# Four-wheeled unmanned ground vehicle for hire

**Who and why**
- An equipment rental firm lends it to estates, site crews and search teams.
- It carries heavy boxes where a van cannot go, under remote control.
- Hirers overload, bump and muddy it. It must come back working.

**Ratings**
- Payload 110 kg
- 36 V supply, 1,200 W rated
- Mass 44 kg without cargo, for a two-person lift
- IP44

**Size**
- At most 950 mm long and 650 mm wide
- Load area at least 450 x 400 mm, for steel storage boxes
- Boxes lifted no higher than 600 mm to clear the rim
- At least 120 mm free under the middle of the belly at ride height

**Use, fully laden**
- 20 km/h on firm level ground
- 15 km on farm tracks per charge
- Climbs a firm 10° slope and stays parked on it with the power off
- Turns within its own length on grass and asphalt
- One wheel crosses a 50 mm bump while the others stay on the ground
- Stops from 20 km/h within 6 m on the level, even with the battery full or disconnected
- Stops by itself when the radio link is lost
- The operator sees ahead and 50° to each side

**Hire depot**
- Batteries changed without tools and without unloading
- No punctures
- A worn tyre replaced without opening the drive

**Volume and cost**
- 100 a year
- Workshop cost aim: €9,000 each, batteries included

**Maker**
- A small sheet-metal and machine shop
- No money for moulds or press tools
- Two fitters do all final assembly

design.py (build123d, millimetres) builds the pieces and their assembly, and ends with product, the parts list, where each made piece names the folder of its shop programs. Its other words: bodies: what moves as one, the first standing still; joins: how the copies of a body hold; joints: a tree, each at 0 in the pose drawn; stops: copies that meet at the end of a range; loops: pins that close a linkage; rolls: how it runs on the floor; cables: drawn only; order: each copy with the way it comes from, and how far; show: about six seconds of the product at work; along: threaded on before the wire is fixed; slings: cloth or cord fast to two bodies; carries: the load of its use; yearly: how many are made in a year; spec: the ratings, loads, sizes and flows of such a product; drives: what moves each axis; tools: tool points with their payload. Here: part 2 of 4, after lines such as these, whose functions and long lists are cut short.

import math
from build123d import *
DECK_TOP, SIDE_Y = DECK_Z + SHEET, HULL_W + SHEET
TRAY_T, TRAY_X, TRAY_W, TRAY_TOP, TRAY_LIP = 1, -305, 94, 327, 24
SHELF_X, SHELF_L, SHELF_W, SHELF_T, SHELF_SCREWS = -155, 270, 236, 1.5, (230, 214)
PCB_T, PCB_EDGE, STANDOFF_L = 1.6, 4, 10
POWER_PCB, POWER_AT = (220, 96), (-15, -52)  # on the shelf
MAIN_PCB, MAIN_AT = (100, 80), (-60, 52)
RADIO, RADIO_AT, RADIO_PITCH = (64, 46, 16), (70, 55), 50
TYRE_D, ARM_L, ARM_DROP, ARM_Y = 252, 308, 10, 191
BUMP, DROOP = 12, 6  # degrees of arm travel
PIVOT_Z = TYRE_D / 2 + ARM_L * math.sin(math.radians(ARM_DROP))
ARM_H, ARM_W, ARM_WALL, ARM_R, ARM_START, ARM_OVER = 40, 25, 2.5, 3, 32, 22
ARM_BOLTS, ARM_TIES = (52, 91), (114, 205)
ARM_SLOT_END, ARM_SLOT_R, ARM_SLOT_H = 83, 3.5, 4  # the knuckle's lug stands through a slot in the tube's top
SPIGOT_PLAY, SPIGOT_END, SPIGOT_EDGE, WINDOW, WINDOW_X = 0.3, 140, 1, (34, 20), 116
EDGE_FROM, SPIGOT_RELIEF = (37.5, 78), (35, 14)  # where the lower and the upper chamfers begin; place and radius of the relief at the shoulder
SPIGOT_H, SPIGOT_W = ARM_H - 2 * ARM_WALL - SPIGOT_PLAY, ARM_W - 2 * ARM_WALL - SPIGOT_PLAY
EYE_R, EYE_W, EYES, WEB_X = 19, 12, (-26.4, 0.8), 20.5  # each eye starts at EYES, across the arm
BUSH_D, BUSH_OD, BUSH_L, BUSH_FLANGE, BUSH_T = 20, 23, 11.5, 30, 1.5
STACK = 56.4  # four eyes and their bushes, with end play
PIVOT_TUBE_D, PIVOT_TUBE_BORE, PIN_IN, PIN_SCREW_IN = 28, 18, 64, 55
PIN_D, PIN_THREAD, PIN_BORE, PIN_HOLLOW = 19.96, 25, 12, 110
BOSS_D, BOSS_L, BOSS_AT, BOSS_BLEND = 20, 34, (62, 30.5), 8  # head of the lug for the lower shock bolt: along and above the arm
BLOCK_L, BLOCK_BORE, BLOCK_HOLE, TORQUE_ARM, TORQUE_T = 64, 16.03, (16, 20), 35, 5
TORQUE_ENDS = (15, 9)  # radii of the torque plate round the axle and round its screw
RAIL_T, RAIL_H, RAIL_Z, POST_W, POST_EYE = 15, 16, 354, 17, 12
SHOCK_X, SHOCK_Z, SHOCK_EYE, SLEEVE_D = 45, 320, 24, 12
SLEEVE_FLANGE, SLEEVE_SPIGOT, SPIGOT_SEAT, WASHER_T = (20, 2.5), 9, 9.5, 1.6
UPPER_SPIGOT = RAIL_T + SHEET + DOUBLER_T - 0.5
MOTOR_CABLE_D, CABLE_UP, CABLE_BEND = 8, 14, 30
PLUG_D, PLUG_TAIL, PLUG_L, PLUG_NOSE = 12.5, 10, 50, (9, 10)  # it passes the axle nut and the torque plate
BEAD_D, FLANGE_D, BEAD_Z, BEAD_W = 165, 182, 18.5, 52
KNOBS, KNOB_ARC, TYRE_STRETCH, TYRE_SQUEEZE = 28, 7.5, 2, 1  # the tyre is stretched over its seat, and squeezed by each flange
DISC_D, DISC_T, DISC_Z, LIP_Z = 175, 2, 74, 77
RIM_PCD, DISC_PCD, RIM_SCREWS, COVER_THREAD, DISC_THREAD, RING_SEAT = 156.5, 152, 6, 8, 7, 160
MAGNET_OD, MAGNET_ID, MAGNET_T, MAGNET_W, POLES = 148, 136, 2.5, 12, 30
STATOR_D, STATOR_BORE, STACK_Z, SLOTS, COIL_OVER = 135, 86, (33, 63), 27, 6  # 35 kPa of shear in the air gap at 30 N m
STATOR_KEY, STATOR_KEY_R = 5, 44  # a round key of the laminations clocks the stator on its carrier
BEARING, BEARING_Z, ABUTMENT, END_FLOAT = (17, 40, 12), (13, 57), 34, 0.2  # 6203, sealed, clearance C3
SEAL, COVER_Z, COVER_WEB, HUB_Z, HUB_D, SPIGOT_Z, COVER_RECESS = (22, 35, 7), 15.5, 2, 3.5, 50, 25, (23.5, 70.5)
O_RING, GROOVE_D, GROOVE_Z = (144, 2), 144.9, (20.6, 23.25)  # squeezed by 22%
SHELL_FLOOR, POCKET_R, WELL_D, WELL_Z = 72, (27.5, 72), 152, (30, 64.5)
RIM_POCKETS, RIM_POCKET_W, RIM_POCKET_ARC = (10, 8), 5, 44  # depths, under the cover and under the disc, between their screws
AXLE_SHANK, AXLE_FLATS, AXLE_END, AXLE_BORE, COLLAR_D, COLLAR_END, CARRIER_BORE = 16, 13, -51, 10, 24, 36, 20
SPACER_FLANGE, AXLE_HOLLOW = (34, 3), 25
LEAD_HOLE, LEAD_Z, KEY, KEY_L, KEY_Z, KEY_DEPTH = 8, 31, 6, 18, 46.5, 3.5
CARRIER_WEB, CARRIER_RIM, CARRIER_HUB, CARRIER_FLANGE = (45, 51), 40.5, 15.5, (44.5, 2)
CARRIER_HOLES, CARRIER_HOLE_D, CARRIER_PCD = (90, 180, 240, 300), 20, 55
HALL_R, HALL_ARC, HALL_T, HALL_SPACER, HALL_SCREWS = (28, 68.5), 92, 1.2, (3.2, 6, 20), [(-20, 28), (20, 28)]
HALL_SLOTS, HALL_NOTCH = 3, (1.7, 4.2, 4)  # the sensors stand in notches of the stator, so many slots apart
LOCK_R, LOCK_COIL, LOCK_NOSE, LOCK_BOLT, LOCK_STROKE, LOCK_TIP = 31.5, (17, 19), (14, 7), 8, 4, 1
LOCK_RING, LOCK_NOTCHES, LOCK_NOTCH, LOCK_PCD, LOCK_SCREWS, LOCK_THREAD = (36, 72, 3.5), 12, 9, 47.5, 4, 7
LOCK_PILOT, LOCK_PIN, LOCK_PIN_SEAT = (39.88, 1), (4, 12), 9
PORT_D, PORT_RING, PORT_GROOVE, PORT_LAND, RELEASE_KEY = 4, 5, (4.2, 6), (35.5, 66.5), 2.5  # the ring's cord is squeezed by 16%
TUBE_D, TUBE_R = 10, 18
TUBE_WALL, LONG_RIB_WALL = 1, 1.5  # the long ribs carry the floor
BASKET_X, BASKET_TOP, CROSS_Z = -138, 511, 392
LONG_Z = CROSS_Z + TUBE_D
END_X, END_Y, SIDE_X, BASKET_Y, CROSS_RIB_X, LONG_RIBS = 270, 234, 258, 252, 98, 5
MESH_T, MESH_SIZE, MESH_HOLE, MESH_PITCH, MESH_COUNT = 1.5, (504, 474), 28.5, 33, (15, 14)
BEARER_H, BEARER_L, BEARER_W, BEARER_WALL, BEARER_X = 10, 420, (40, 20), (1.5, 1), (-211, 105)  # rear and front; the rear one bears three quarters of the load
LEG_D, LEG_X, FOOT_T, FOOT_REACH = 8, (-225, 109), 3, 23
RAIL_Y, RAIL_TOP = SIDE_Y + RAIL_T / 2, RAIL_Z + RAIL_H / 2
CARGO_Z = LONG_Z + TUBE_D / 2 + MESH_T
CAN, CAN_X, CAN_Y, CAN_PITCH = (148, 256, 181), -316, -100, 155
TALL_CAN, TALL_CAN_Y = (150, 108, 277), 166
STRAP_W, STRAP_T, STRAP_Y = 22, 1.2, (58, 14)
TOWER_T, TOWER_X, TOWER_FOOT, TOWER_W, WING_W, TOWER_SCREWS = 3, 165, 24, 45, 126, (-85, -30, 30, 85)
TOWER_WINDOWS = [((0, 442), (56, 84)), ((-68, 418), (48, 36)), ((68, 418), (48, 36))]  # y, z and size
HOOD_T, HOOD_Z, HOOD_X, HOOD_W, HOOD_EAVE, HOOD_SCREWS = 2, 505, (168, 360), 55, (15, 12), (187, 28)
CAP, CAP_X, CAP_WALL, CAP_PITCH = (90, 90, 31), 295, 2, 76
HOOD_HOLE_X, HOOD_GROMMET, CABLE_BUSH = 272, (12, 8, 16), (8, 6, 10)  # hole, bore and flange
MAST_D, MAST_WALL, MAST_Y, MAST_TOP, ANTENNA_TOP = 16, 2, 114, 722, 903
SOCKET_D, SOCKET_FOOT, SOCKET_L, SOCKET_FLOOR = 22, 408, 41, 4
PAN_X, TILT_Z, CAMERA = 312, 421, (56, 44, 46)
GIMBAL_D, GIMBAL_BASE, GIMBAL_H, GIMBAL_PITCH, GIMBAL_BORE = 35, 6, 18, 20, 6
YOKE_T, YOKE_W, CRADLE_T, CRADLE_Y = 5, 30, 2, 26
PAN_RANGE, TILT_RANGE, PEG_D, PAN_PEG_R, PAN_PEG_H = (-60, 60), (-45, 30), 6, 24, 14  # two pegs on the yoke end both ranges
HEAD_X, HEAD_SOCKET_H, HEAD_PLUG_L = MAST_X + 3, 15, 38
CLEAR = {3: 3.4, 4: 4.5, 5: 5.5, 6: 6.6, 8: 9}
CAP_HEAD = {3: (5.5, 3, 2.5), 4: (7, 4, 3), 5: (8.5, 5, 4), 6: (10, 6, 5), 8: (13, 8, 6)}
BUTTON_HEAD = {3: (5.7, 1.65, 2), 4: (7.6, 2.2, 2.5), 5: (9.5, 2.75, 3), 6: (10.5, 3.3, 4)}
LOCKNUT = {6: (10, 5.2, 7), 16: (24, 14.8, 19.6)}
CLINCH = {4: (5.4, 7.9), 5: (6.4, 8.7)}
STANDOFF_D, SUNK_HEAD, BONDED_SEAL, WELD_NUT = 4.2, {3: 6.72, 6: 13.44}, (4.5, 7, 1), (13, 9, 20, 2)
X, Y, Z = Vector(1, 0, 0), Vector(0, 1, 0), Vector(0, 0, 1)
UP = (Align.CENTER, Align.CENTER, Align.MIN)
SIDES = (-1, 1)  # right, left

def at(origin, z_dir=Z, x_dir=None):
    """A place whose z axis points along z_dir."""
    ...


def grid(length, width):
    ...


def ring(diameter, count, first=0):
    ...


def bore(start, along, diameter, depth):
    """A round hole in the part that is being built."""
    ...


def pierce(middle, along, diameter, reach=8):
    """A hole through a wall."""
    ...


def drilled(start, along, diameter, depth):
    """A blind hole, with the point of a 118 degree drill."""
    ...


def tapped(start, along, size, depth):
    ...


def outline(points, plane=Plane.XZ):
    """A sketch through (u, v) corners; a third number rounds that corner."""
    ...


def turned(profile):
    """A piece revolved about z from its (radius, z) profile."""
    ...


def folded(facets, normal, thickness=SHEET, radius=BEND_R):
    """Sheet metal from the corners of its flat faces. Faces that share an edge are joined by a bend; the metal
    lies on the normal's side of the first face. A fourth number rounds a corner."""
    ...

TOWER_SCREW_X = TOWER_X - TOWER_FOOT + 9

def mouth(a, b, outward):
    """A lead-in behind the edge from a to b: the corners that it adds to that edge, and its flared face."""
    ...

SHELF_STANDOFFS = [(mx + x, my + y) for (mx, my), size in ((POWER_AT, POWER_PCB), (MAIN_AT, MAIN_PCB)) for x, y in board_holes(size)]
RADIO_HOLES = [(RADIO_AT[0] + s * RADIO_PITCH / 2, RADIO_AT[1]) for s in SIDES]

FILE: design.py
def make_shelf():
    """Roofs the packs, with its rear lip turned up."""
    root, lip = mouth((-SHELF_L / 2, TRAY_W, 0), (-SHELF_L / 2, -TRAY_W, 0), Z)
    side = lambda s: [(end * SHELF_L / 2, s * SHELF_W / 2, 0, 6) for end in SIDES]
    with BuildPart() as shelf:
        add(folded([side(-1) + side(1)[::-1] + root, lip], Z, SHELF_T))
        with BuildSketch():
            with Locations(*SHELF_STANDOFFS, *RADIO_HOLES):
                Circle(STANDOFF_D / 2)
            with Locations(*grid(*SHELF_SCREWS)):
                Circle(CLEAR[4] / 2)
            for middle, (length, _) in ((POWER_AT, POWER_PCB), (MAIN_AT, MAIN_PCB)):
                count = 1 + (length > 150)
                with Locations(middle), GridLocations(length / count, 0, count, 1):
                    RectangleRounded(length / count - 20, 48, 10)  # air passes under the boards
        extrude(amount=SHELF_T, mode=Mode.SUBTRACT)
    return shelf.part


def make_radio():
    """Its finned case sits flat on the shelf, over two standoffs."""
    with BuildPart() as radio:
        Box(*RADIO, align=UP)
        with Locations((0, 0, RADIO[2])), GridLocations(0, 6, 1, 7):
            Box(RADIO[0] + 2, 3, 8, mode=Mode.SUBTRACT)
        for side in SIDES:
            bore((side * RADIO_PITCH / 2, 0, 0), Z, STANDOFF_D + 0.3, STANDOFF_L - SHELF_T + 1)
            bore((side * RADIO_PITCH / 2, 0, STANDOFF_L - SHELF_T + 1), Z, 7, RADIO[2])
            with Locations(at((RADIO[0] / 2, side * 12, 6), X)):
                Cylinder(3, 8, align=UP)  # SMA socket
    return radio.part


# ---------------------------------------------------------------- suspension: x along the arm, y along the pivot

PIN_PROFILE = [(0, -PIN_IN), (PIN_D / 2 - 0.5, -PIN_IN), (PIN_D / 2, 0.5 - PIN_IN), (PIN_D / 2, STACK - 0.3), (PIN_D / 2 - 0.3, STACK), (8, STACK),
               (8, STACK + PIN_THREAD - 1.5), (6.5, STACK + PIN_THREAD), (0, STACK + PIN_THREAD)]


def make_pivot_pin():
    """Pushed to the floor of its seat, it has its tapped hole over the tube's screw hole."""
    with BuildPart() as pin:
        revolve(outline(PIN_PROFILE), Axis.Z)  # M16 at its outer end
        drilled((0, 0, -PIN_IN), Z, PIN_BORE, PIN_HOLLOW)
        bore((0, 0, -PIN_SCREW_IN), X, 6, PIN_D)  # M6
    return pin.part


def make_knuckle():
    """Its two eyes interleave with those of the other arm on the same pin. The shock's lug is one with the spigot, and takes a sleeve on either side."""
    near, far = EYES[0], EYES[1] + EYE_W
    h, r, (x, z) = SPIGOT_H / 2, BOSS_D / 2, BOSS_AT
    root = lambda s: [(0, s * EYE_R), (WEB_X, s * EYE_R), (ARM_START, s * h)]
    with BuildPart() as knuckle:
        with BuildSketch(Plane.XZ.offset(-near)):
            Circle(EYE_R)
            Polygon(*root(-1), *root(1)[::-1], align=None)
        extrude(amount=near - far)
        with Locations((WEB_X, near + EYE_W, 0)):
            Box(3 * EYE_R, EYES[1] - near - EYE_W, 3 * EYE_R, align=(Align.MAX, Align.MIN, Align.CENTER), mode=Mode.SUBTRACT)
        extrude(outline([(ARM_START, -h), (SPIGOT_END, -h), (SPIGOT_END, h), (x + r, h, BOSS_BLEND), (x + r, z), (x - r, z), (x - r, h, BOSS_BLEND), (ARM_START, h)]), SPIGOT_W / 2, both=True)
        chamfer(knuckle.edges().group_by(Axis.X)[-1], SPIGOT_EDGE)
        for start, up in zip(EDGE_FROM, SIDES):  # the long edges clear the tube's round corners
            for side in SIDES:
                with Locations(at((start, side * (SPIGOT_W / 2 - 2 * SPIGOT_EDGE), up * (h + SPIGOT_EDGE)), Y * side)):
                    Cone(0, 3 * SPIGOT_EDGE, 3 * SPIGOT_EDGE, align=UP, mode=Mode.SUBTRACT)
                with Locations(Pos(start, side * (SPIGOT_W / 2 + SPIGOT_EDGE), up * (h + SPIGOT_EDGE)) * Rot(45, 0, 0)):
                    Box(SPIGOT_END, *[3 * SPIGOT_EDGE * math.sqrt(2)] * 2, align=(Align.MIN, Align.CENTER, Align.CENTER), mode=Mode.SUBTRACT)
        pierce((SPIGOT_RELIEF[0], 0, SPIGOT_EDGE - h - SPIGOT_RELIEF[1]), Y, 2 * SPIGOT_RELIEF[1], STACK)
        with Locations(at((x, 0, z), Y)):
            Cylinder(r, BOSS_L)
        with BuildSketch(Plane.XZ):
            with Locations((WINDOW_X, 0)):
                SlotOverall(*WINDOW)
        extrude(amount=SPIGOT_W, both=True, mode=Mode.SUBTRACT)
        with Locations(at((0, near, 0), -Y), at((0, far, 0), Y)):
            CounterSinkHole(BUSH_OD / 2, BUSH_OD / 2 + 0.5, counter_sink_angle=90)  # H7 for the bushes
        with Locations(*[at((x, side * BOSS_L / 2, z), Y * side) for side in SIDES]):
            CounterSinkHole(SLEEVE_D / 2, SLEEVE_D / 2 + 0.5, SPIGOT_SEAT, 90)  # H7 for the sleeve
        pierce((x, 0, z), Y, 8, BOSS_L)  # M8
        for bolt in ARM_BOLTS:
            pierce((bolt, 0, 0), Y, 6.2, ARM_W)
    return knuckle.part


ARM_HOLES = [*[(x, 6.2) for x in ARM_BOLTS], (ARM_L - TORQUE_ARM, CLEAR[6]), (ARM_L, 16.5)]


def make_arm_tube():
    """Seamless drawn tube, whose inside is held to 0.1 and has no weld bead. Nothing is welded to it. It is anodised, so that no paint lies under the axle's clamp."""
    inside = ARM_W - 2 * ARM_WALL
    with BuildPart() as tube:
        with BuildSketch(Plane.YZ.offset(ARM_START)):
            RectangleRounded(ARM_W, ARM_H, ARM_R)
            RectangleRounded(inside, ARM_H - 2 * ARM_WALL, ARM_R - ARM_WALL, mode=Mode.SUBTRACT)
        extrude(amount=ARM_L + ARM_OVER - ARM_START)
        with BuildSketch(Plane((ARM_START, 0, ARM_H / 2))):
            RectangleRounded(2 * (ARM_SLOT_END - ARM_START), inside, ARM_SLOT_R)
        extrude(amount=-ARM_SLOT_H, mode=Mode.SUBTRACT)
        for x, diameter in ARM_HOLES:
            pierce((x, 0, 0), Y, diameter, ARM_W)
    return tube.part


def tube_profile(bore_d, outer_d, low, high, edge=0.5):
    return [(bore_d / 2, low), (outer_d / 2 - edge, low), (outer_d / 2, low + edge), (outer_d / 2, high - edge), (outer_d / 2 - edge, high), (bore_d / 2, high)]


FLANGE_Z = (-SHOCK_EYE / 2 - SLEEVE_FLANGE[1], -SHOCK_EYE / 2)


def sleeve_profile(spigot):
    """Its origin is the middle of the shock's eye."""
    plain = tube_profile(8.1, SLEEVE_D - 0.04, FLANGE_Z[0] - spigot, SHOCK_EYE / 2, 0.3)
    r = plain[2][0]
    return [*plain[:3], (r, FLANGE_Z[0]), *[(SLEEVE_FLANGE[0] / 2, z) for z in FLANGE_Z], (r, FLANGE_Z[1]), *plain[3:]]


def make_shock_sleeve():
    return turned(sleeve_profile(SLEEVE_SPIGOT))


def make_upper_shock_sleeve():
    return turned(sleeve_profile(UPPER_SPIGOT))


def make_axle_block():
    """Fills the arm's end, so that the axle nut, at 80 N m, doesn't crush the tube. z is the axle."""
    with BuildPart() as block:
        with Locations((ARM_OVER - BLOCK_L / 2, 0, 0)):
            Box(BLOCK_L, SPIGOT_H, SPIGOT_W)
        chamfer([e for e in block.edges() if abs(e.center().Z) > 1], SPIGOT_EDGE)
        pierce((0, 0, 0), Z, BLOCK_BORE, ARM_W)
        pierce((-BLOCK_HOLE[1], 0, 0), Z, BLOCK_HOLE[0], ARM_W)
        pierce((-TORQUE_ARM, 0, 0), Z, 6, ARM_W)  # M6
    return block.part


def make_torque_plate():
    big, small = TORQUE_ENDS
    lean = math.asin((big - small) / TORQUE_ARM)
    flank = lambda s: [(x - r * math.sin(lean), s * r * math.cos(lean)) for x, r in ((0, big), (-TORQUE_ARM, small))]
    with BuildPart() as plate:
        with BuildSketch():
            Circle(big)
            Polygon(*flank(1), *flank(-1)[::-1], align=None)
            with Locations((-TORQUE_ARM, 0)):
                Circle(small)
                Circle(CLEAR[6] / 2, mode=Mode.SUBTRACT)
        extrude(amount=TORQUE_T)
        with BuildSketch():
            Circle(8.1)
            Rectangle(20, AXLE_FLATS + 0.15, mode=Mode.INTERSECT)
        extrude(amount=TORQUE_T, mode=Mode.SUBTRACT)
    return plate.part


def lower_eye(lift=0):
    """x and z of a front arm's shock bolt, with the arm lifted by so many degrees."""
    a = math.radians(lift - ARM_DROP)
    return Vector(BOSS_AT[0] * math.cos(a) - BOSS_AT[1] * math.sin(a), 0, PIVOT_Z + BOSS_AT[0] * math.sin(a) + BOSS_AT[1] * math.cos(a))


def shock_length(lift=0):
    return (lower_eye(lift) - Vector(SHOCK_X, 0, SHOCK_Z)).length


SHOCK_L = shock_length()
SHOCK_IN, SHOCK_OUT = SHOCK_L - shock_length(BUMP), shock_length(-DROOP) - SHOCK_L


def shock_eye(z, way):
    with Locations((0, 0, z)):
        Cylinder(11, SHOCK_EYE - 0.4, rotation=(90, 0, 0))
        with Locations((0, 0, way * 8)):
            Box(20, 18, 16)
    pierce((0, 0, z), Y, SLEEVE_D, SHOCK_EYE)


def make_shock_body():
    """The air can, hanging from its upper eye."""
    with BuildPart() as body:
        revolve(outline([(0, -14), (15, -14), (17, -16), (17, -27), (20, -29), (20, -33), (19.2, -34), (19.2, -70), (20, -71), (20, -77), (16, -85), (13.05, -85),
                         (13.05, -66 - SHOCK_OUT), (17, -66 - SHOCK_OUT), (17, -56 + SHOCK_IN), (0, -56 + SHOCK_IN)]), Axis.Z)
        shock_eye(0, -1)
        with Locations(at((-14, 0, -22), -X)):
            Cylinder(4.5, 17, align=UP)  # air valve
        with Locations(at((12, 0, -21), X)):
            Cylinder(4, 7, align=UP)
    return body.part


def make_shock_shaft():
    with BuildPart() as shaft:
        revolve(outline([(0, -56), (16.95, -56), (16.95, -66), (13, -66), (13, 15 - SHOCK_L), (11, 13 - SHOCK_L), (0, 13 - SHOCK_L)]), Axis.Z)
        shock_eye(-SHOCK_L, 1)
    return shaft.part


def make_shock_dial():
    with BuildPart() as dial:
        Cylinder(7, 9, align=UP)
        with PolarLocations(7.6, 8):
            Cylinder(1.5, 9, align=UP, mode=Mode.SUBTRACT)
    return dial.part


def make_motor_connector(male):
    """Half of the in-line connector of a motor cable. The halves meet at z = 0, and each tail points to -z."""
    r, tail, (nose, deep) = PLUG_D / 2, PLUG_TAIL / 2, PLUG_NOSE
    face = [(nose / 2, 0), (nose / 2, deep), (0, deep)] if male else [(nose / 2, 0), (nose / 2, -deep), (0, -deep)]
    return turned([(0, -PLUG_L), (tail, -PLUG_L), (tail, 12 - PLUG_L), (r, 16 - PLUG_L), (r, -0.5), (r - 0.5, 0), *face])


def make_cable_tie():
    """Round the arm and a tail of the motor's connector on its +x face; z along the arm."""
    w, h, c = ARM_W / 2, ARM_H / 2, (PLUG_D + PLUG_TAIL) / 2
    loop = lambda t: [(-w - t, -h - t, ARM_R + t), (w + t, -h - t, ARM_R + t), (w + c + t, CABLE_UP - 3, PLUG_TAIL / 2 + t), (w + c + t, CABLE_UP + 4 + t, 3 + t),
                      (w, h + t, ARM_R + t), (-w - t, h + t, ARM_R + t)]
    with BuildPart() as tie:
        extrude(outline(loop(1.2), Plane.XY), 2.4, both=True)
        extrude(outline(loop(0), Plane.XY), 2.4, both=True, mode=Mode.SUBTRACT)
        with Locations((0, h + 3, 0)):
            Box(8, 5, 7)
    return tie.part


# ---------------------------------------------------------------- motor wheel

BORE_R, RACE_R, BEARING_W = BEARING[0] / 2, BEARING[1] / 2, BEARING[2]
# The outer rings turn under the load: they are pressed in, N7, with retaining compound for when the aluminium is warm.
# The inner rings stand still and slide on, g6; the axle nut clamps the inner one, and the other floats.
SEAT_R, JOURNAL_R = RACE_R - 0.01, BORE_R - 0.005
AXLE_TIP, FLATS_END, AXLE_SHOULDER = BEARING_Z[1] + BEARING_W, 1 - ARM_W, BEARING_Z[1] - END_FLOAT
AXLE_PROFILE = [(AXLE_BORE / 2, AXLE_END), (7, AXLE_END), (AXLE_SHANK / 2, AXLE_END + 1), (AXLE_SHANK / 2, 1), (JOURNAL_R, 2.5),
                (JOURNAL_R, BEARING_Z[0] + BEARING_W), (COLLAR_D / 2, BEARING_Z[0] + BEARING_W), (COLLAR_D / 2, COLLAR_END), (CARRIER_BORE / 2 - 0.02, COLLAR_END),
                (CARRIER_BORE / 2 - 0.02, AXLE_SHOULDER), (JOURNAL_R, AXLE_SHOULDER), (JOURNAL_R, AXLE_TIP - 0.8), (BORE_R - 0.8, AXLE_TIP), (0, AXLE_TIP)]
AXLE_DRILL = LEAD_Z + LEAD_HOLE / 2 - AXLE_END


def make_axle():
    """Hollow for the motor's leads. M16 x 1.5 with two flats at the inner end."""
    with BuildPart() as axle:
        revolve(outline([(0, AXLE_END), *AXLE_PROFILE[1:]]), Axis.Z)
        drilled((0, 0, AXLE_END), Z, AXLE_BORE, AXLE_DRILL)
        drilled((0, 0, AXLE_TIP), -Z, AXLE_BORE, AXLE_HOLLOW)
        bore((0, 0, LEAD_Z), Y, LEAD_HOLE, COLLAR_D)
        with Locations((0, 0, AXLE_END)), GridLocations(0, AXLE_FLATS + 4, 1, 2):
            Box(20, 4, FLATS_END - AXLE_END, align=UP, mode=Mode.SUBTRACT)
        with BuildSketch(Plane((0, CARRIER_BORE / 2 - KEY_DEPTH, KEY_Z), Z, Y)):
            SlotOverall(KEY_L, KEY)  # DIN 6885 keyseat
        extrude(amount=KEY, mode=Mode.SUBTRACT)
    return axle.part


def make_key():
    with BuildPart() as key:
        with BuildSketch():
            SlotOverall(KEY_L, KEY)
        extrude(amount=KEY)
    return key.part


# The axle nut's 25 kN pass metal, anodising and zinc only, and press the arm with 39 MPa under the spacer's flange. The stack opens at 105 N m,
# where a laden skid turn gives 64; its friction holds 70 N m of the wheel's torque, and the flats in the hard torque plate take the lock's blow.
SPACER_PROFILE = [*tube_profile(BEARING[0] + 0.05, SPACER_FLANGE[0], 0, SPACER_FLANGE[1], 0.3)[:-1], (SEAL[0] / 2, SPACER_FLANGE[1], 0.5), *tube_profile(BEARING[0] + 0.05, SEAL[0], 0, BEARING_Z[0])[3:]]


def make_axle_spacer():
    """Stands between the arm and the inner bearing; the lip seal runs on it, so it is hardened and ground."""
    return turned(SPACER_PROFILE)


CARRIER_START, CARRIER_END, CARRIER_R = STACK_Z[0] - CARRIER_FLANGE[1], AXLE_SHOULDER - 0.3, STATOR_BORE / 2 - 0.025  # glued in the stator
CARRIER_OUTSIDE = [(CARRIER_HUB, CARRIER_END), (CARRIER_HUB, CARRIER_WEB[1]), (CARRIER_R - 0.8, CARRIER_WEB[1]), (CARRIER_R, CARRIER_WEB[1] - 0.8), (CARRIER_R, STACK_Z[0]),
                   (CARRIER_FLANGE[0], STACK_Z[0]), (CARRIER_FLANGE[0], CARRIER_START)]
CARRIER_PROFILE = [*CARRIER_OUTSIDE, (CARRIER_RIM, CARRIER_START), (CARRIER_RIM, CARRIER_WEB[0]), (CARRIER_HUB, CARRIER_WEB[0]), (CARRIER_HUB, COLLAR_END),
                   (CARRIER_BORE / 2 + 0.5, COLLAR_END), (CARRIER_BORE / 2, COLLAR_END + 0.5), (CARRIER_BORE / 2, CARRIER_END)]
CARRIER_WINDOWS = [ring(CARRIER_PCD, 1, angle)[0] for angle in CARRIER_HOLES]
KEYWAY_TO = CARRIER_BORE / 2 + 2.8


def make_stator_carrier():
    """A cup, in which the lock's coil and the Hall board's spacers stand."""
    with BuildPart() as carrier:
        revolve(outline(CARRIER_PROFILE), Axis.Z)
        for x, y in CARRIER_WINDOWS:
            pierce((x, y, CARRIER_WEB[0]), Z, CARRIER_HOLE_D)
        for x, y in HALL_SCREWS:
            pierce((x, y, CARRIER_WEB[0]), Z, 3)  # M3
        pierce((LOCK_R, 0, CARRIER_WEB[0]), Z, LOCK_NOSE[0])  # M14 x 1
        with BuildSketch(Plane((0, -STATOR_KEY_R - STATOR_KEY / 2, CARRIER_START))):
            SlotCenterToCenter(STATOR_KEY, STATOR_KEY, rotation=90)
        extrude(amount=CARRIER_WEB[1] - CARRIER_START, mode=Mode.SUBTRACT)
        with Locations((0, 0, COLLAR_END)):
            Box(KEY, KEYWAY_TO, BEARING_Z[1], align=(Align.CENTER, Align.MIN, Align.MIN), mode=Mode.SUBTRACT)
    return carrier.part


TOOTH_W, COIL_R, COIL_W, FIRST_TOOTH = 6, (47, 63), 10.6, 90 + 180 / SLOTS
TOOTH_TIP, SLOT_MOUTH, STATOR_YOKE, STAR_RING = 1.5, 3, 3, (45, 49)  # the ring joins the coils' ends
HALL_ANGLES = [90 + k * HALL_SLOTS * 360 / SLOTS for k in (-1, 0, 1)]


def make_stator():
    with BuildPart() as stator:
        with BuildSketch(Plane.XY.offset(STACK_Z[0])):
            Circle(STATOR_D / 2)
            Circle(STATOR_D / 2 - TOOTH_TIP, mode=Mode.SUBTRACT)
            with PolarLocations(STATOR_D / 2, SLOTS, 90):
                Rectangle(8, SLOT_MOUTH, mode=Mode.SUBTRACT)
            with PolarLocations(sum(COIL_R) / 2, SLOTS, FIRST_TOOTH):
                Rectangle((STATOR_D - STATOR_BORE) / 2 - TOOTH_TIP, TOOTH_W)
            Circle(STATOR_BORE / 2 + STATOR_YOKE)
            Circle(STATOR_BORE / 2, mode=Mode.SUBTRACT)
            with Locations((0, -STATOR_KEY_R)):
                Circle(STATOR_KEY / 2 - 0.05)
        extrude(amount=STACK_Z[1] - STACK_Z[0])
        with Locations(*[Rot(0, 0, angle) * Pos(STATOR_D / 2, 0, STACK_Z[0]) for angle in HALL_ANGLES]):
            Box(*HALL_NOTCH, align=(Align.MAX, Align.CENTER, Align.MIN), mode=Mode.SUBTRACT)
    return stator.part


def make_windings():
    stack = STACK_Z[1] - STACK_Z[0]
    with BuildPart(mode=Mode.PRIVATE) as coil:
        with BuildSketch(Plane.YZ.offset(COIL_R[0])):
            with Locations((0, sum(STACK_Z) / 2)):
                RectangleRounded(COIL_W, stack + 2 * COIL_OVER, 3)
                Rectangle(TOOTH_W, stack, mode=Mode.SUBTRACT)
        extrude(amount=COIL_R[1] - COIL_R[0])
    with BuildPart() as windings:
        revolve(outline([(STAR_RING[0], STACK_Z[0] - 4), (STAR_RING[1], STACK_Z[0] - 4), (STAR_RING[1], STACK_Z[0] - 1), (STAR_RING[0], STACK_Z[0] - 1)]), Axis.Z)
        with PolarLocations(0, SLOTS, FIRST_TOOTH):
            add(coil.part)
    return windings.part

def make_magnet_ring():
    with BuildPart() as rotor:
        with BuildSketch(Plane.XY.offset(STACK_Z[0])):
            Circle(MAGNET_OD / 2 - 0.025)
            Circle(MAGNET_ID / 2 + MAGNET_T, mode=Mode.SUBTRACT)
            with PolarLocations(MAGNET_ID / 2, POLES):
                Rectangle(MAGNET_T + 0.5, MAGNET_W, align=(Align.MIN, Align.CENTER))
        extrude(amount=STACK_Z[1] - STACK_Z[0])
    return rotor.part


def make_hall_board():
    with BuildPart() as board:
        with BuildSketch():
            Circle(HALL_R[1])
            Circle(HALL_R[0], mode=Mode.SUBTRACT)
            reach = 2 * HALL_R[1]
            Polygon((0, 0), *[(s * reach * math.tan(math.radians(HALL_ARC / 2)), reach) for s in (1, -1)], align=None, mode=Mode.INTERSECT)
            with Locations(*HALL_SCREWS):
                Circle(1.6, mode=Mode.SUBTRACT)
        extrude(amount=HALL_T)
    return board.part


PLUNGER_Z, PLUNGER_PEG = 3 - LOCK_COIL[1], (2, 6.3)  # its drawn-in end; diameter and reach of the peg that it rests by


def make_lock_coil():
    """z = 0 is its shoulder on the carrier. The bolt's peg runs in a bayonet slot; the spring and the slot's detent are left out"""
    (d, l), (nose, out), r, (peg, reach) = LOCK_COIL, LOCK_NOSE, LOCK_BOLT / 2 + 0.03, PLUNGER_PEG
    with BuildPart() as coil:
        revolve(outline([(0, -l), (d / 2, -l), (d / 2, 0), (nose / 2, 0), (nose / 2, out), (r, out), (r, -2), (r + 1, -2), (r + 1, PLUNGER_Z), (0, PLUNGER_Z)]), Axis.Z)
        with Locations((0, 0, PLUNGER_Z + peg / 2 - 0.1)):
            Box(peg + 0.4, reach + 0.3, peg + LOCK_STROKE + 0.2, align=(Align.CENTER, Align.MIN, Align.MIN), mode=Mode.SUBTRACT)
            Cylinder(reach + 0.3, peg + 0.2, 105, align=None, rotation=(0, 0, 90), mode=Mode.SUBTRACT)
        with Locations((0, 0, -l)), GridLocations(d + 2, 0, 2, 1):
            Box(4, d, 3.5, align=UP, mode=Mode.SUBTRACT)  # spanner flats
    return coil.part


def make_lock_bolt():
    """Drawn in, as it is while the rover drives. Above 3 km/h a notch has passed before the damped bolt is in by its chamfer, and it skips."""
    r, tip, shoulder, (peg, reach) = LOCK_BOLT / 2, LOCK_NOSE[1], -2 - LOCK_STROKE, PLUNGER_PEG
    with BuildPart() as bolt:
        revolve(outline([(0, PLUNGER_Z), (r + 1, PLUNGER_Z), (r + 1, shoulder), (r, shoulder), (r, tip - LOCK_TIP), (r - LOCK_TIP, tip), (0, tip)]), Axis.Z)
        with Locations(at((0, 0, PLUNGER_Z + peg), Y)):
            Cylinder(peg / 2, reach, align=UP)
        with BuildSketch(Plane.XY.offset(tip)):
            RegularPolygon(RELEASE_KEY / 2, 6, major_radius=False)
        extrude(amount=-RELEASE_KEY, mode=Mode.SUBTRACT)
    return bolt.part


LOCK_HOLES, LOCK_PINS, LOCK_PORTS = ring(LOCK_PCD, LOCK_SCREWS, 45), ring(LOCK_PCD, LOCK_SCREWS, 15), ring(2 * LOCK_R, LOCK_NOTCHES)
BOSS_Z = BEARING_Z[1] - LOCK_PILOT[1]
LOCK_RING_Z = BOSS_Z - LOCK_RING[2]
LOCK_RING_PROFILE = [(LOCK_RING[0] / 2, 0), (LOCK_RING[1] / 2, 0), (LOCK_RING[1] / 2, LOCK_RING[2]), (LOCK_PILOT[0] / 2, LOCK_RING[2]),
                     *tube_profile(LOCK_RING[0], LOCK_PILOT[0], 0, LOCK_RING[2] + LOCK_PILOT[1] - 0.1, 0.3)[3:]]


def make_lock_ring():
    """Hardened. Its pilot stands in the shell's bearing seat and keeps the bearing in; four pins bear its load, and the screws only hold it down. z = 0 faces the stator."""
    with BuildPart() as lock_ring:
        revolve(outline(LOCK_RING_PROFILE), Axis.Z)
        with BuildSketch():
            with PolarLocations(LOCK_R + LOCK_NOTCH / 2, LOCK_NOTCHES):
                SlotCenterToCenter(LOCK_NOTCH, LOCK_NOTCH)
            with Locations(*LOCK_PINS):
                Circle(LOCK_PIN[0] / 2)
        extrude(amount=LOCK_RING[2], mode=Mode.SUBTRACT)
        with Locations(*[at((x, y, 0), -Z) for x, y in LOCK_HOLES]):
            CounterSinkHole(CLEAR[3] / 2, SUNK_HEAD[3] / 2, counter_sink_angle=90)
    return lock_ring.part


def make_lock_pin():
    """Sold oversize; drawn as it is once driven in."""
    return turned(tube_profile(0.6 * LOCK_PIN[0], LOCK_PIN[0], 0, LOCK_PIN[1], 0.4))


RIM_Z, DISC_HOLES = BEAD_Z + BEAD_W, ring(DISC_PCD, RIM_SCREWS, 30)
SHELL_OUTSIDE = [(BEAD_D / 2 - 1, BEAD_Z), (BEAD_D / 2, BEAD_Z + 1), (BEAD_D / 2, RIM_Z - 1), (BEAD_D / 2 - 1, RIM_Z), (RING_SEAT / 2, RIM_Z), (RING_SEAT / 2, DISC_Z - 0.5), (RING_SEAT / 2 - 0.5, DISC_Z)]
SHELL_INSIDE = [(MAGNET_OD / 2 + 0.5, BEAD_Z), (MAGNET_OD / 2, BEAD_Z + 1.5), (MAGNET_OD / 2, STACK_Z[1]), (POCKET_R[1], STACK_Z[1])]
SHELL_SEAT = [(RACE_R + 0.5, BOSS_Z), (SEAT_R, BOSS_Z + 0.5), (SEAT_R, AXLE_TIP), (ABUTMENT / 2, AXLE_TIP), (ABUTMENT / 2, SHELL_FLOOR), (0, SHELL_FLOOR)]
SHELL_WELL = [(BEAD_D / 2, WELL_Z[0]), (WELL_D / 2, WELL_Z[0]), (WELL_D / 2, WELL_Z[1]), (BEAD_D / 2, WELL_Z[1])]
SHELL_POCKET = [(POCKET_R[0], BOSS_Z), (POCKET_R[0], PORT_LAND[1]), PORT_LAND, (PORT_LAND[0], SHELL_FLOOR), (POCKET_R[1], SHELL_FLOOR)]
RIM_POCKET_SETS = [(RIM_PCD, 180 / RIM_SCREWS, BEAD_Z, RIM_POCKETS[0]), (DISC_PCD, 0, DISC_Z, -RIM_POCKETS[1])]  # circle, first middle, face, depth


def make_rotor_shell():
    """Tyre seat, magnet housing and outer bearing seat in one, closed on the outside."""
    with BuildPart() as shell:
        revolve(outline([*SHELL_OUTSIDE[:2], *SHELL_WELL, *SHELL_OUTSIDE[2:], (0, DISC_Z), *SHELL_SEAT[::-1], *SHELL_POCKET, *SHELL_INSIDE[::-1]]), Axis.Z)
        for x, y in ring(RIM_PCD, RIM_SCREWS):
            tapped((x, y, BEAD_Z), Z, 4, COVER_THREAD)
        for x, y in DISC_HOLES:
            tapped((x, y, DISC_Z), -Z, 3, DISC_THREAD)
        for x, y in LOCK_HOLES:
            tapped((x, y, BOSS_Z), Z, 3, LOCK_THREAD)
        for x, y in LOCK_PINS:
            drilled((x, y, BOSS_Z), Z, LOCK_PIN[0], LOCK_PIN_SEAT)
        with BuildSketch(Plane.XY.offset(DISC_Z)):
            Circle(LOCK_R + PORT_GROOVE[0] / 2)
            Circle(LOCK_R - PORT_GROOVE[0] / 2, mode=Mode.SUBTRACT)
        extrude(amount=-PORT_GROOVE[1], mode=Mode.SUBTRACT)
        for x, y in LOCK_PORTS:
            pierce((x, y, PORT_LAND[1]), Z, PORT_D)
        for circle, first, face, depth in RIM_POCKET_SETS:
            with BuildSketch(Plane.XY.offset(face)):
                with BuildLine(mode=Mode.PRIVATE) as middle:
                    CenterArc((0, 0), circle / 2, -RIM_POCKET_ARC / 2, RIM_POCKET_ARC)
                with PolarLocations(0, RIM_SCREWS, first):
                    SlotArc(middle.edge(), RIM_POCKET_W)
            extrude(amount=depth, mode=Mode.SUBTRACT)
    return shell.part


RING_OUTSIDE = tube_profile(RING_SEAT + 0.2, FLANGE_D, RIM_Z, LIP_Z)[1:-1]
RING_INSIDE = [(DISC_D / 2 + 0.5, LIP_Z), (DISC_D / 2 + 0.5, DISC_Z), (RING_SEAT / 2 + 0.1, DISC_Z), (RING_SEAT / 2 + 0.1, RIM_Z)]


def make_rim_ring():
    """The rim's outer flange. The wheel disc holds it, so that six screws free the tyre and the motor stays shut."""
    return turned([*RING_OUTSIDE, *RING_INSIDE])


COVER_OUTSIDE = [(HUB_D / 2 - 3, HUB_Z), (HUB_D / 2 - 2, HUB_Z + 1), (HUB_D / 2 + 4, COVER_Z), (FLANGE_D / 2 - 1, COVER_Z), (FLANGE_D / 2, COVER_Z + 1), (FLANGE_D / 2, BEAD_Z - 0.5)]
COVER_INSIDE = [(MAGNET_OD / 2 - 0.525, SPIGOT_Z), (MAGNET_OD / 2 - 0.025, SPIGOT_Z - 0.5), (MAGNET_OD / 2 - 0.025, BEAD_Z), (FLANGE_D / 2 - 0.5, BEAD_Z)]
COVER_SEAT = [(RACE_R + 0.5, BEARING_Z[0] + BEARING_W), (SEAT_R, BEARING_Z[0] + BEARING_W - 0.5), (SEAT_R, BEARING_Z[0]), (ABUTMENT / 2 - 1, BEARING_Z[0])]
COVER_SEAL = [(SEAL[1] / 2 + 0.5, HUB_Z), (SEAL[1] / 2, HUB_Z + 1), (SEAL[1] / 2, HUB_Z + SEAL[2] + 0.5), (ABUTMENT / 2 - 1, HUB_Z + SEAL[2] + 0.5)]


def make_motor_cover():
    """Closes the motor and is the rim's inner flange."""
    with BuildPart() as cover:
        revolve(outline([*COVER_OUTSIDE, *COVER_INSIDE[::-1], *COVER_SEAT, *COVER_SEAL[::-1]]), Axis.Z)
        with BuildSketch(Plane.XY.offset(GROOVE_Z[0])):
            Circle(MAGNET_OD / 2)
            Circle(GROOVE_D / 2, mode=Mode.SUBTRACT)
        extrude(amount=GROOVE_Z[1] - GROOVE_Z[0], mode=Mode.SUBTRACT)
        with BuildSketch(Plane.XY.offset(COVER_Z + COVER_WEB)):
            Circle(COVER_RECESS[1])
            Circle(COVER_RECESS[0], mode=Mode.SUBTRACT)
        extrude(amount=SPIGOT_Z - COVER_Z, mode=Mode.SUBTRACT)
        for x, y in ring(RIM_PCD, RIM_SCREWS):
            pierce((x, y, COVER_Z), Z, CLEAR[4])
    return cover.part


def make_wheel_disc():
    with BuildPart() as disc:
        Cylinder(DISC_D / 2, DISC_T, align=UP)
        with Locations(*[(x, y, DISC_T) for x, y in DISC_HOLES]):
            CounterSinkHole(CLEAR[3] / 2, SUNK_HEAD[3] / 2, counter_sink_angle=90)
    return disc.part


def make_tyre():
    """Airless, with five rows of knobs."""
    r, flange, bead, w = TYRE_D / 2, FLANGE_D / 2, BEAD_D / 2 - TYRE_STRETCH, BEAD_W / 2  # its cellular core is drawn solid
    free = w + TYRE_SQUEEZE
    rows = [([(r - 9, -6.5), (r, -5.5), (r, 5.5), (r - 9, 6.5)], 0)]
    for s in SIDES:
        rows.append(([(r - 9, s * 7.5), (r - 1.2, s * 9.5), (r - 5.5, s * 20.5), (r - 14, s * 18.5)], 0.5))
        rows.append(([(r - 16, s * 20), (r - 8, s * 24), (r - 14, s * 31), (r - 23, s * 34.5), (r - 25, s * 28)], 0))
    with BuildPart() as tyre:
        with BuildSketch(Plane.XZ):
            with BuildLine():
                Polyline((flange + 2.5, -w - 5), (flange + 0.5, -free), (bead, -free), (bead, free), (flange + 0.5, free), (flange + 2.5, w + 5))
                ThreePointArc((flange + 2.5, w + 5), (r - 22, w + 5), (r - 12, 23))
                ThreePointArc((r - 12, 23), (r - 5, 0), (r - 12, -23))
                ThreePointArc((r - 12, -23), (r - 22, -w - 5), (flange + 2.5, -w - 5))
            make_face()
        revolve(axis=Axis.Z)
        knobs = []
        for section, stagger in rows:
            knob = Solid.revolve(outline(section).face(), KNOB_ARC, Axis.Z)
            knobs += [knob.rotate(Axis.Z, (k + stagger) * 360 / KNOBS - KNOB_ARC / 2) for k in range(KNOBS)]
        add(knobs)
    return tyre.part


def make_bearing_inner():
    return turned([(BORE_R, 0), (12.2, 0), (12.2, BEARING_W), (BORE_R, BEARING_W)])


def make_bearing_outer():
    return turned([(12.25, 0.3), (16, 0.3), (16, 0), (RACE_R, 0), (RACE_R, BEARING_W), (16, BEARING_W), (16, BEARING_W - 0.3), (12.25, BEARING_W - 0.3)])


def make_lip_seal():
    r, out, w = SEAL[0] / 2, SEAL[1] / 2, SEAL[2]
    return turned([(r + 1.5, 0), (out, 0), (out, w), (out - 1.7, w), (out - 1.7, 2), (r + 2.1, 2), (r + 2.4, w - 0.4), (r + 1.6, w - 0.4), (r, 5), (r + 1.4, 2), (r + 1.4, 1.4), (r, 0.7), (r, 0.3), (r + 1.5, 0.2)])


def make_o_ring(bore_d, cord):
    with BuildPart() as o_ring:
        Torus((bore_d + cord) / 2, cord / 2)
    return o_ring.part


def make_pivot_bush():
    """Sold oversize; drawn as it is once pressed in."""
    return turned([(BUSH_D / 2, BUSH_T), (BUSH_FLANGE / 2, BUSH_T), (BUSH_FLANGE / 2, 0), (BUSH_OD / 2, 0), (BUSH_OD / 2, BUSH_T - BUSH_L + 1), (BUSH_OD / 2 - 0.6, BUSH_T - BUSH_L), (BUSH_D / 2, BUSH_T - BUSH_L)])


# ---------------------------------------------------------------- basket and cargo

END_FRAME = [(0, -END_Y, LONG_Z), (END_X, -END_Y, LONG_Z), (END_X, -END_Y, BASKET_TOP), (END_X, END_Y, BASKET_TOP), (END_X, END_Y, LONG_Z), (0, END_Y, LONG_Z)]
SIDE_FRAME = [(-SIDE_X, 0, CROSS_Z), (-SIDE_X, BASKET_Y, CROSS_Z), (-SIDE_X, BASKET_Y, BASKET_TOP), (SIDE_X, BASKET_Y, BASKET_TOP), (SIDE_X, BASKET_Y, CROSS_Z), (SIDE_X, 0, CROSS_Z)]
RIB_TOP = BASKET_TOP - TUBE_D / 2
LONG_RIB = [(-END_X, 0, RIB_TOP), (-END_X, 0, LONG_Z), (END_X, 0, LONG_Z), (END_X, 0, RIB_TOP)]
CROSS_RIB = [(0, -BASKET_Y, RIB_TOP), (0, -BASKET_Y, CROSS_Z), (0, BASKET_Y, CROSS_Z), (0, BASKET_Y, RIB_TOP)]


def bent_tube(corners, wall=TUBE_WALL):
    with BuildPart() as tube:
        with BuildLine() as path:
            FilletPolyline(*corners, radius=TUBE_R)
        with BuildSketch(Plane(corners[0], z_dir=Vector(corners[1]) - Vector(corners[0]))):
            Circle(TUBE_D / 2)
            Circle(TUBE_D / 2 - wall, mode=Mode.SUBTRACT)
        sweep(path=path.wire())
    return tube.part


def make_end_frame():
    return bent_tube(END_FRAME)


def make_side_frame():
    return bent_tube(SIDE_FRAME)


def make_long_rib():
    return bent_tube(LONG_RIB, LONG_RIB_WALL)


def make_cross_rib():
    return bent_tube(CROSS_RIB)


def make_basket_floor():
    hole = Rectangle(MESH_HOLE, MESH_HOLE).wire()
    mesh = Face(RectangleRounded(*MESH_SIZE, 6).wire(), [place * hole for place in GridLocations(MESH_PITCH, MESH_PITCH, *MESH_COUNT)])
    with BuildPart() as floor:
        extrude(mesh, MESH_T, Z)
    return floor.part


def bearer(k):
    """The legs stand through both its walls, and are welded above and below."""
    with BuildPart() as tube:
        with BuildSketch(Plane.XZ):
            RectangleRounded(BEARER_W[k], BEARER_H, BEARER_WALL[k] + 0.5)
            RectangleRounded(BEARER_W[k] - 2 * BEARER_WALL[k], BEARER_H - 2 * BEARER_WALL[k], 0.5, mode=Mode.SUBTRACT)
        extrude(amount=BEARER_L / 2, both=True)
        for side in SIDES:
            pierce((LEG_X[k] - BEARER_X[k], side * RAIL_Y, 0), Z, LEG_D + 0.1)
    return tube.part


def make_rear_bearer():
    return bearer(0)


def make_bearer():
    return bearer(1)


LEG_L = CROSS_Z + BEARER_H / 2 - RAIL_TOP - FOOT_T


def make_basket_leg():
    with BuildPart() as leg:
        Cylinder(LEG_D / 2, LEG_L, align=UP)
    return leg.part


def make_basket_foot():
    """The leg stands on its origin."""
    with BuildPart() as foot:
        with BuildSketch():
            with Locations((FOOT_REACH / 2, 0)):
                SlotCenterToCenter(FOOT_REACH, RAIL_T)
            with Locations((FOOT_REACH, 0)):
                Circle(CLEAR[6] / 2, mode=Mode.SUBTRACT)
        extrude(amount=FOOT_T)
    return foot.part


def make_can():
    """Ammunition can, with its over-centre latch and bail at -y."""
    w, l, h = CAN
    end = -l / 2
    with BuildPart() as can:
        with BuildSketch():
            RectangleRounded(w, l, 6)
        extrude(amount=h - 4)
        with BuildSketch(Plane.XY.offset(h - 5)):
            RectangleRounded(w + 4, l + 4, 5)
        extrude(amount=5)
        extrude(outline([(end + 8, h - 26, 8), (-end - 8, h - 26, 8), (-end - 6, h - 2), (end + 6, h - 2)], Plane.YZ), w / 2 + 1.5, both=True)
        extrude(outline([(end + 1, h - 2), (end - 3, h - 2), (end - 4, h - 22), (end - 12, h - 26), (end - 12, h - 33), (end + 1, h - 33)], Plane.YZ), 56, both=True)
        with Locations((0, end, h - 32)), GridLocations(122, 0, 2, 1):
            Box(3, 18, 48)
        latch = lambda s: [(s * 34, 62, 3), (s * 34, 76), (s * 54, 76, 3), (s * 54, h - 38, 6)]
        extrude(outline(latch(-1) + latch(1)[::-1], Plane.XZ.offset(-end - 1)), 11)
        bore((0, end - 11, 96), Y, 12, 8)
        with BuildSketch(Plane.XZ.offset(-end - 1)):
            with Locations((0, 50)):
                RectangleRounded(82, 58, 7)
                RectangleRounded(74, 50, 3, mode=Mode.SUBTRACT)
        extrude(amount=7)
        handle = [(-56, h - 1), (-56, h + 3), (62, h + 28), (92, h - 1), (88, h - 1), (61, h + 25), (-50, h + 1.5), (-50, h - 1)]
        extrude(outline(handle, Plane.YZ), 16, both=True)
        with Locations((0, -41, h), (0, 78, h)):
            Box(26, 26, 30, align=UP, mode=Mode.SUBTRACT)  # the handle hangs in two wire loops
        with Locations((0, -62, h), (0, 94, h)):
            Box(26, 16, 3, align=UP)  # their keepers
        with Locations((0, end + 14, h)), GridLocations(96, 0, 2, 1):
            Cylinder(5, 2, mode=Mode.SUBTRACT)  # spot welds of the latch's hook
        with Locations((0, end - 10, h - 42)), GridLocations(76, 0, 2, 1), GridLocations(10, 0, 2, 1):
            Box(4, 2, 12, mode=Mode.SUBTRACT)  # slits of its hinge
    return can.part


def make_tall_can():
    """Flat ammunition case, standing on end with its lid toward -y."""
    w, l, h = TALL_CAN
    face = -l / 2 - 8
    with BuildPart() as can:
        with BuildSketch():
            RectangleRounded(w, l, 5)
        extrude(amount=h)
        extrude(outline([(face, 2), (face + 10, 2), (face + 10, h + 4), (face + 34, h + 4), (face + 34, h + 14), (face, h + 14, 3)], Plane.YZ), w / 2 + 1.5, both=True)
        with Locations(at((0, face + 4, h - 12), -Y)), GridLocations(82, 0, 2, 1):
            Sphere(9)
        with BuildSketch(Plane.XZ.offset(-face)):
            with Locations((0, h - 68)):
                RectangleRounded(28, 66, 4)
                RectangleRounded(22, 60, 2, mode=Mode.SUBTRACT)
        extrude(amount=4)
        with Locations((0, face - 4, h - 57)):
            Box(19, 10, 32)
        with Locations(at((0, face + 34, h + 11), X)):
            Cylinder(4, w + 4)  # hinge
    return can.part


def make_strap():
    """Cam-buckle strap from end rail to end rail, over the cans."""
    top, first, last = CARGO_Z + CAN[2], CAN_X - CAN[0] / 2 - 2, CAN_X + 2 * CAN_PITCH + CAN[0] / 2 + 2
    section = lambda x, y, z, dx, dz: Wire.make_polygon([(x, y - STRAP_W / 2, z), (x, y + STRAP_W / 2, z), (x + dx, y + STRAP_W / 2, z + dz), (x + dx, y - STRAP_W / 2, z + dz)])
    rear, front, rail = BASKET_X - END_X, BASKET_X + END_X, BASKET_TOP + TUBE_D / 2 + 0.1
    with BuildPart() as strap:
        add(Solid.make_loft([section(rear + 0.6, STRAP_Y[0], rail, -STRAP_T, 0), section(first, STRAP_Y[1], top, -STRAP_T, STRAP_T),
                             section(last, STRAP_Y[1], top, STRAP_T, STRAP_T), section(front - 0.9, STRAP_Y[0], rail, 1.5 * STRAP_T, 0)], ruled=True))
        with Locations(*[at((x, STRAP_Y[0], BASKET_TOP), Y) for x in (rear, front)]):
            Cylinder(TUBE_D / 2 + STRAP_T, STRAP_W + 2)
            Cylinder(TUBE_D / 2, STRAP_W + 2, mode=Mode.SUBTRACT)
        with Locations((CAN_X + 85, STRAP_Y[1], top + 0.5), (CAN_X + 215, STRAP_Y[1], top + 0.5)):
            Box(46, STRAP_W + 6, 10, align=UP)  # buckles
    return strap.part


# ---------------------------------------------------------------- tower, camera and antennas


def make_tower():
    foot_w, wing_top, tab = 100, SOCKET_FOOT + SOCKET_L + 4, 34
    low, high = DECK_TOP + TOWER_T, HOOD_Z
    web = lambda s: [(TOWER_X, s * foot_w, low), (TOWER_X, s * foot_w, low + 8), (TOWER_X, s * WING_W, SOCKET_FOOT, 4), (TOWER_X, s * WING_W, wing_top, 4),
                     (TOWER_X, s * TOWER_W, wing_top, 12), (TOWER_X, s * TOWER_W, high)]
    foot = lambda s: [(TOWER_X, s * foot_w, low), (TOWER_X - TOWER_FOOT, s * foot_w, low, 4)]
    top = lambda s: [(TOWER_X, s * TOWER_W, high), (TOWER_X + tab, s * TOWER_W, high, 4)]
    with BuildPart() as tower:
        add(folded([web(-1) + web(1)[::-1], foot(-1) + foot(1)[::-1], top(-1) + top(1)[::-1]], X, TOWER_T, TOWER_T))
        with BuildSketch(Plane.YZ.offset(TOWER_X)):
            for middle, size in TOWER_WINDOWS:
                with Locations(middle):
                    RectangleRounded(*size, 10)
        extrude(amount=TOWER_T, mode=Mode.SUBTRACT)
        for y in TOWER_SCREWS:
            pierce((TOWER_SCREW_X, y, DECK_TOP), Z, CLEAR[5])
        for side in SIDES:
            pierce((HOOD_SCREWS[0], side * HOOD_SCREWS[1], HOOD_Z), Z, CLINCH[5][0])
    return tower.part


PAN_STOP = math.radians(PAN_RANGE[1]) + 2 * math.asin((PEG_D + STANDOFF_D) / 4 / PAN_PEG_R)
PAN_STOPS = [(PAN_X - side * PAN_PEG_R * math.sin(PAN_STOP), PAN_PEG_R * math.cos(PAN_STOP)) for side in SIDES]
TILT_PEG_R = (GIMBAL_D + PEG_D) / 2 / math.cos(math.radians(TILT_RANGE[0]))


def make_hood():
    edge = lambda s: [(x, s * HOOD_W, 0) for x in HOOD_X]
    eave = lambda s: edge(s) + [(x, s * (HOOD_W + HOOD_EAVE[0]), -HOOD_EAVE[1], 2) for x in HOOD_X[::-1]]
    with BuildPart() as hood:
        add(folded([edge(-1) + edge(1)[::-1], eave(-1), eave(1)], Z, HOOD_T))
        for side in SIDES:
            pierce((HOOD_SCREWS[0], side * HOOD_SCREWS[1], 0), Z, CLEAR[5])
            pierce((PAN_X + side * GIMBAL_PITCH / 2, 0, 0), Z, CLEAR[3])
        for x, y in grid(CAP_PITCH, CAP_PITCH):
            pierce((CAP_X + x, y, 0), Z, CLEAR[3])
        for x, y in PAN_STOPS:
            pierce((x, y, 0), Z, STANDOFF_D)
        pierce((PAN_X, 0, 0), Z, CABLE_BUSH[0])
        pierce((HOOD_HOLE_X, 0, 0), Z, HOOD_GROMMET[0])
    return hood.part


def make_receiver_cap():
    with BuildPart() as cap:
        with BuildSketch():
            RectangleRounded(*CAP[:2], 5)
        extrude(amount=CAP[2])
        chamfer(cap.edges().group_by(Axis.Z)[-1], 2)
        with BuildSketch():
            RectangleRounded(CAP[0] - 2 * CAP_WALL, CAP[1] - 2 * CAP_WALL, 3)
            with GridLocations(CAP_PITCH + 2, CAP_PITCH + 2, 2, 2):
                RectangleRounded(10, 10, 2, mode=Mode.SUBTRACT)
        extrude(amount=CAP[2] - CAP_WALL - 0.5, mode=Mode.SUBTRACT)
        for x, y in grid(CAP_PITCH, CAP_PITCH):
            bore((x, y, 0), Z, 2.3, 10)
    return cap.part


def make_head_socket():
    """M12 panel socket, with an M16 x 1.5 thread below its sealing flange."""
    with BuildPart() as socket:
        revolve(outline([(0, -8), (8, -8), (8, 4), (7.3, 4), (7.3, HEAD_SOCKET_H), (6, HEAD_SOCKET_H), (6, HEAD_SOCKET_H - 9), (0, HEAD_SOCKET_H - 9)]), Axis.Z)
        with BuildSketch():
            RegularPolygon(9.5, 6, major_radius=False)
        extrude(amount=4)
    return socket.part


def make_head_plug():
    """Moulded on the head's cable; z = 0 is the socket's mouth."""
    return turned([(0, -8), (6, -8), (6, 0), (7.5, 0), (7.5, 10), (6.5, 10), (6.5, 26), (4.5, HEAD_PLUG_L), (0, HEAD_PLUG_L)])


def make_receiver():
    """Hangs under the cap's roof by its patch antenna."""
    with BuildPart() as receiver:
        with Locations((0, 0, -3)):
            Box(35, 35, 6)
        with Locations((0, 0, -9)):
            Box(50, 50, 6)
    return receiver.part


def make_gimbal_stator():
    with BuildPart() as stator:
        revolve(outline([(GIMBAL_BORE / 2, 0), (GIMBAL_D / 2, 0), (GIMBAL_D / 2, GIMBAL_BASE), (5, GIMBAL_BASE), (5, GIMBAL_H - 4), (GIMBAL_BORE / 2, GIMBAL_H - 4)]), Axis.Z)
        for side in SIDES:
            bore((side * GIMBAL_PITCH / 2, 0, 0), Z, 3, GIMBAL_BASE - 0.5)
    return stator.part


def make_gimbal_rotor():
    low, r = GIMBAL_BASE + 0.1, GIMBAL_D / 2
    with BuildPart() as rotor:
        revolve(outline([(5.03, low), (r, low), (r, GIMBAL_H - 1), (r - 1, GIMBAL_H), (GIMBAL_BORE / 2, GIMBAL_H), (GIMBAL_BORE / 2, GIMBAL_H - 3.9), (5.03, GIMBAL_H - 3.9)]), Axis.Z)
        for side in SIDES:
            bore((side * GIMBAL_PITCH / 2, 0, GIMBAL_H), -Z, 3, 6)
    return rotor.part


YOKE_Y, YOKE_TOP = CRADLE_Y + CRADLE_T + GIMBAL_H, HOOD_Z - GIMBAL_H - TILT_Z


def make_yoke():
    """From the pan motor round to the tilt motor; its origin is where the two axes cross."""
    out, low = YOKE_Y + YOKE_T, YOKE_TOP - YOKE_T
    with BuildPart() as yoke:
        extrude(outline([(0, low), (YOKE_Y, low, 10), (YOKE_Y, 0), (out, 0), (out, YOKE_TOP, 10 + YOKE_T), (0, YOKE_TOP)], Plane.YZ), YOKE_W / 2, both=True)
        with Locations(at((0, 0, low)), at((0, YOKE_Y, 0), Y)):
            Cylinder(GIMBAL_D / 2, YOKE_T, align=UP)
        with Locations((0, PAN_PEG_R, YOKE_TOP)):
            Cylinder(PEG_D / 2, PAN_PEG_H, align=UP)
        with Locations(at((0, YOKE_Y, TILT_PEG_R), -Y)):
            Cylinder(PEG_D / 2, YOKE_Y - CRADLE_Y + 1, align=UP)
        for x, diameter in ((0, 8), (-GIMBAL_PITCH / 2, CLEAR[3]), (GIMBAL_PITCH / 2, CLEAR[3])):
            pierce((x, 0, YOKE_TOP), Z, diameter)
            pierce((x, out, 0), Y, diameter)
    return yoke.part


def make_cradle():
    """Tilted down, its top edge meets the yoke's peg; tilted up, its ear does."""
    back, h = -CAMERA[0] / 2, GIMBAL_D / 2
    ear = TILT_PEG_R * math.sin(math.radians(TILT_RANGE[1])) + PEG_D / 2
    edge = [(back, CRADLE_Y, -h), (back, CRADLE_Y, h)]
    side = [(ear, CRADLE_Y, h, 2), (ear, CRADLE_Y, TILT_PEG_R, 2), (ear + 8, CRADLE_Y, TILT_PEG_R, 4), (ear + 8, CRADLE_Y, -h, 8)]
    with BuildPart() as cradle:
        add(folded([edge + side, edge + [(back, -18, h, 4), (back, -18, -h, 4)]], Y, CRADLE_T))
        pierce((0, CRADLE_Y, 0), Y, CABLE_BUSH[0])
        for side in SIDES:
            pierce((side * GIMBAL_PITCH / 2, CRADLE_Y, 0), Y, CLEAR[3])
            pierce((back, side * GIMBAL_PITCH / 2, 0), X, CLEAR[3])
    return cradle.part


def make_camera():
    with BuildPart() as camera:
        with BuildSketch(Plane.YZ):
            RectangleRounded(*CAMERA[1:], 6)
        extrude(amount=CAMERA[0] / 2, both=True)
        with Locations(at((CAMERA[0] / 2, 0, -4), X)):
            Cylinder(13, 18, align=UP)
        bore((CAMERA[0] / 2 + 16, 0, -4), X, 21, 2)
        for side in SIDES:
            bore((-CAMERA[0] / 2, side * GIMBAL_PITCH / 2, 0), X, 3, 6)
    return camera.part


MAST_L, MAST_SCREW_Z, MAST_SEAT = MAST_TOP - SOCKET_FOOT - SOCKET_FLOOR, 26, MAST_D + 0.2
SOCKET_PROFILE = tube_profile(8, SOCKET_D, 0, SOCKET_L, 1)


def make_mast_socket():
    with BuildPart() as socket:
        revolve(outline(SOCKET_PROFILE), Axis.Z)
        bore((0, 0, SOCKET_FLOOR), Z, MAST_SEAT, SOCKET_L)
        bore((0, 0, MAST_SCREW_Z), X, 3, SOCKET_D)  # M3
    return socket.part


def make_mast():
    with BuildPart() as mast:
        Cylinder(MAST_D / 2, MAST_L, align=UP)
        Cylinder(MAST_D / 2 - MAST_WALL, MAST_L, align=UP, mode=Mode.SUBTRACT)
    return mast.part


def make_antenna_jack():
    """TNC jack, 7/16-28, with a spigot for the mast."""
    r = MAST_D / 2 - MAST_WALL - 0.05
    return turned([(2.6, -15), (r, -15), (r, 0), (7.5, 0), (7.5, 4), (5.55, 4), (5.55, 13), (0, 13), (0, -5), (2.6, -5)])


def make_antenna():
    top = ANTENNA_TOP - MAST_TOP
    return turned([(5.55, 4), (7.5, 4), (7.5, 19), (6.5, 19), (6.5, 23), (5.5, 24), (5, 48), (3.5, 49), (3.5, 88), (5.5, 90), (6, 104), (6.5, 105), (6.5, top - 14), (7.2, top - 14),
                   (7.2, top, 1.5), (0, top), (0, 14), (5.55, 14)])


# ---------------------------------------------------------------- standard parts


def make_screw(size, length, head, socket):
    with BuildPart() as screw:
        revolve(outline([(0, -length), (size / 2 - 0.4, -length), (size / 2, 0.4 - length), *head]), Axis.Z)
        top = head[-1][1]
        with BuildSketch(Plane.XY.offset(top)):
            RegularPolygon(socket / 2, 6, major_radius=False)
        extrude(amount=-0.4 * size, mode=Mode.SUBTRACT)
    return screw.part


def make_cap_screw(size, length):
    d, h, socket = CAP_HEAD[size]
    return make_screw(size, length, [(size / 2, 0), (d / 2, 0), (d / 2, 0.9 * h), (0.45 * d, h), (0, h)], socket)


def make_button_screw(size, length):
    d, h, socket = BUTTON_HEAD[size]
    return make_screw(size, length, [(size / 2, 0), (d / 2, 0), (d / 2, 0.2 * h), (0.42 * d, 0.6 * h), (0.65 * socket, h), (0, h)], socket)


def make_sunk_screw(size, length):
    r = SUNK_HEAD[size] / 2
    return make_screw(size, length, [(size / 2, size / 2 - r), (r, 0), (0, 0)], BUTTON_HEAD[size][2])


def make_hex_bolt(length):
    with BuildPart() as bolt:
        with BuildSketch():
            RegularPolygon(LOCKNUT[6][0] / 2, 6, major_radius=False)
        extrude(amount=4)
        revolve(outline([(0, 0), (3, 0), (3, 0.6 - length), (2.4, -length), (0, -length)]), Axis.Z)
    return bolt.part


def make_set_screw():
    return make_screw(3, 4, [(1.5, 0), (0, 0)], 1.5)


def make_tapping_screw():
    return turned([(0, -9.5), (1.45, -8), (1.45, 0), (2.8, 0), (2.8, 2.4, 1.2), (0, 2.4)])


def make_nut(size, flats, height, collar=0):
    with BuildPart() as nut:
        with BuildSketch():
            RegularPolygon(flats / 2, 6, major_radius=False)
        extrude(amount=height)
        if collar:
            revolve(outline([(0, height), (0.47 * flats, height), (0.4 * flats, collar), (0, collar)]), Axis.Z)
        bore((0, 0, 0), Z, size, height + collar)
    return nut.part
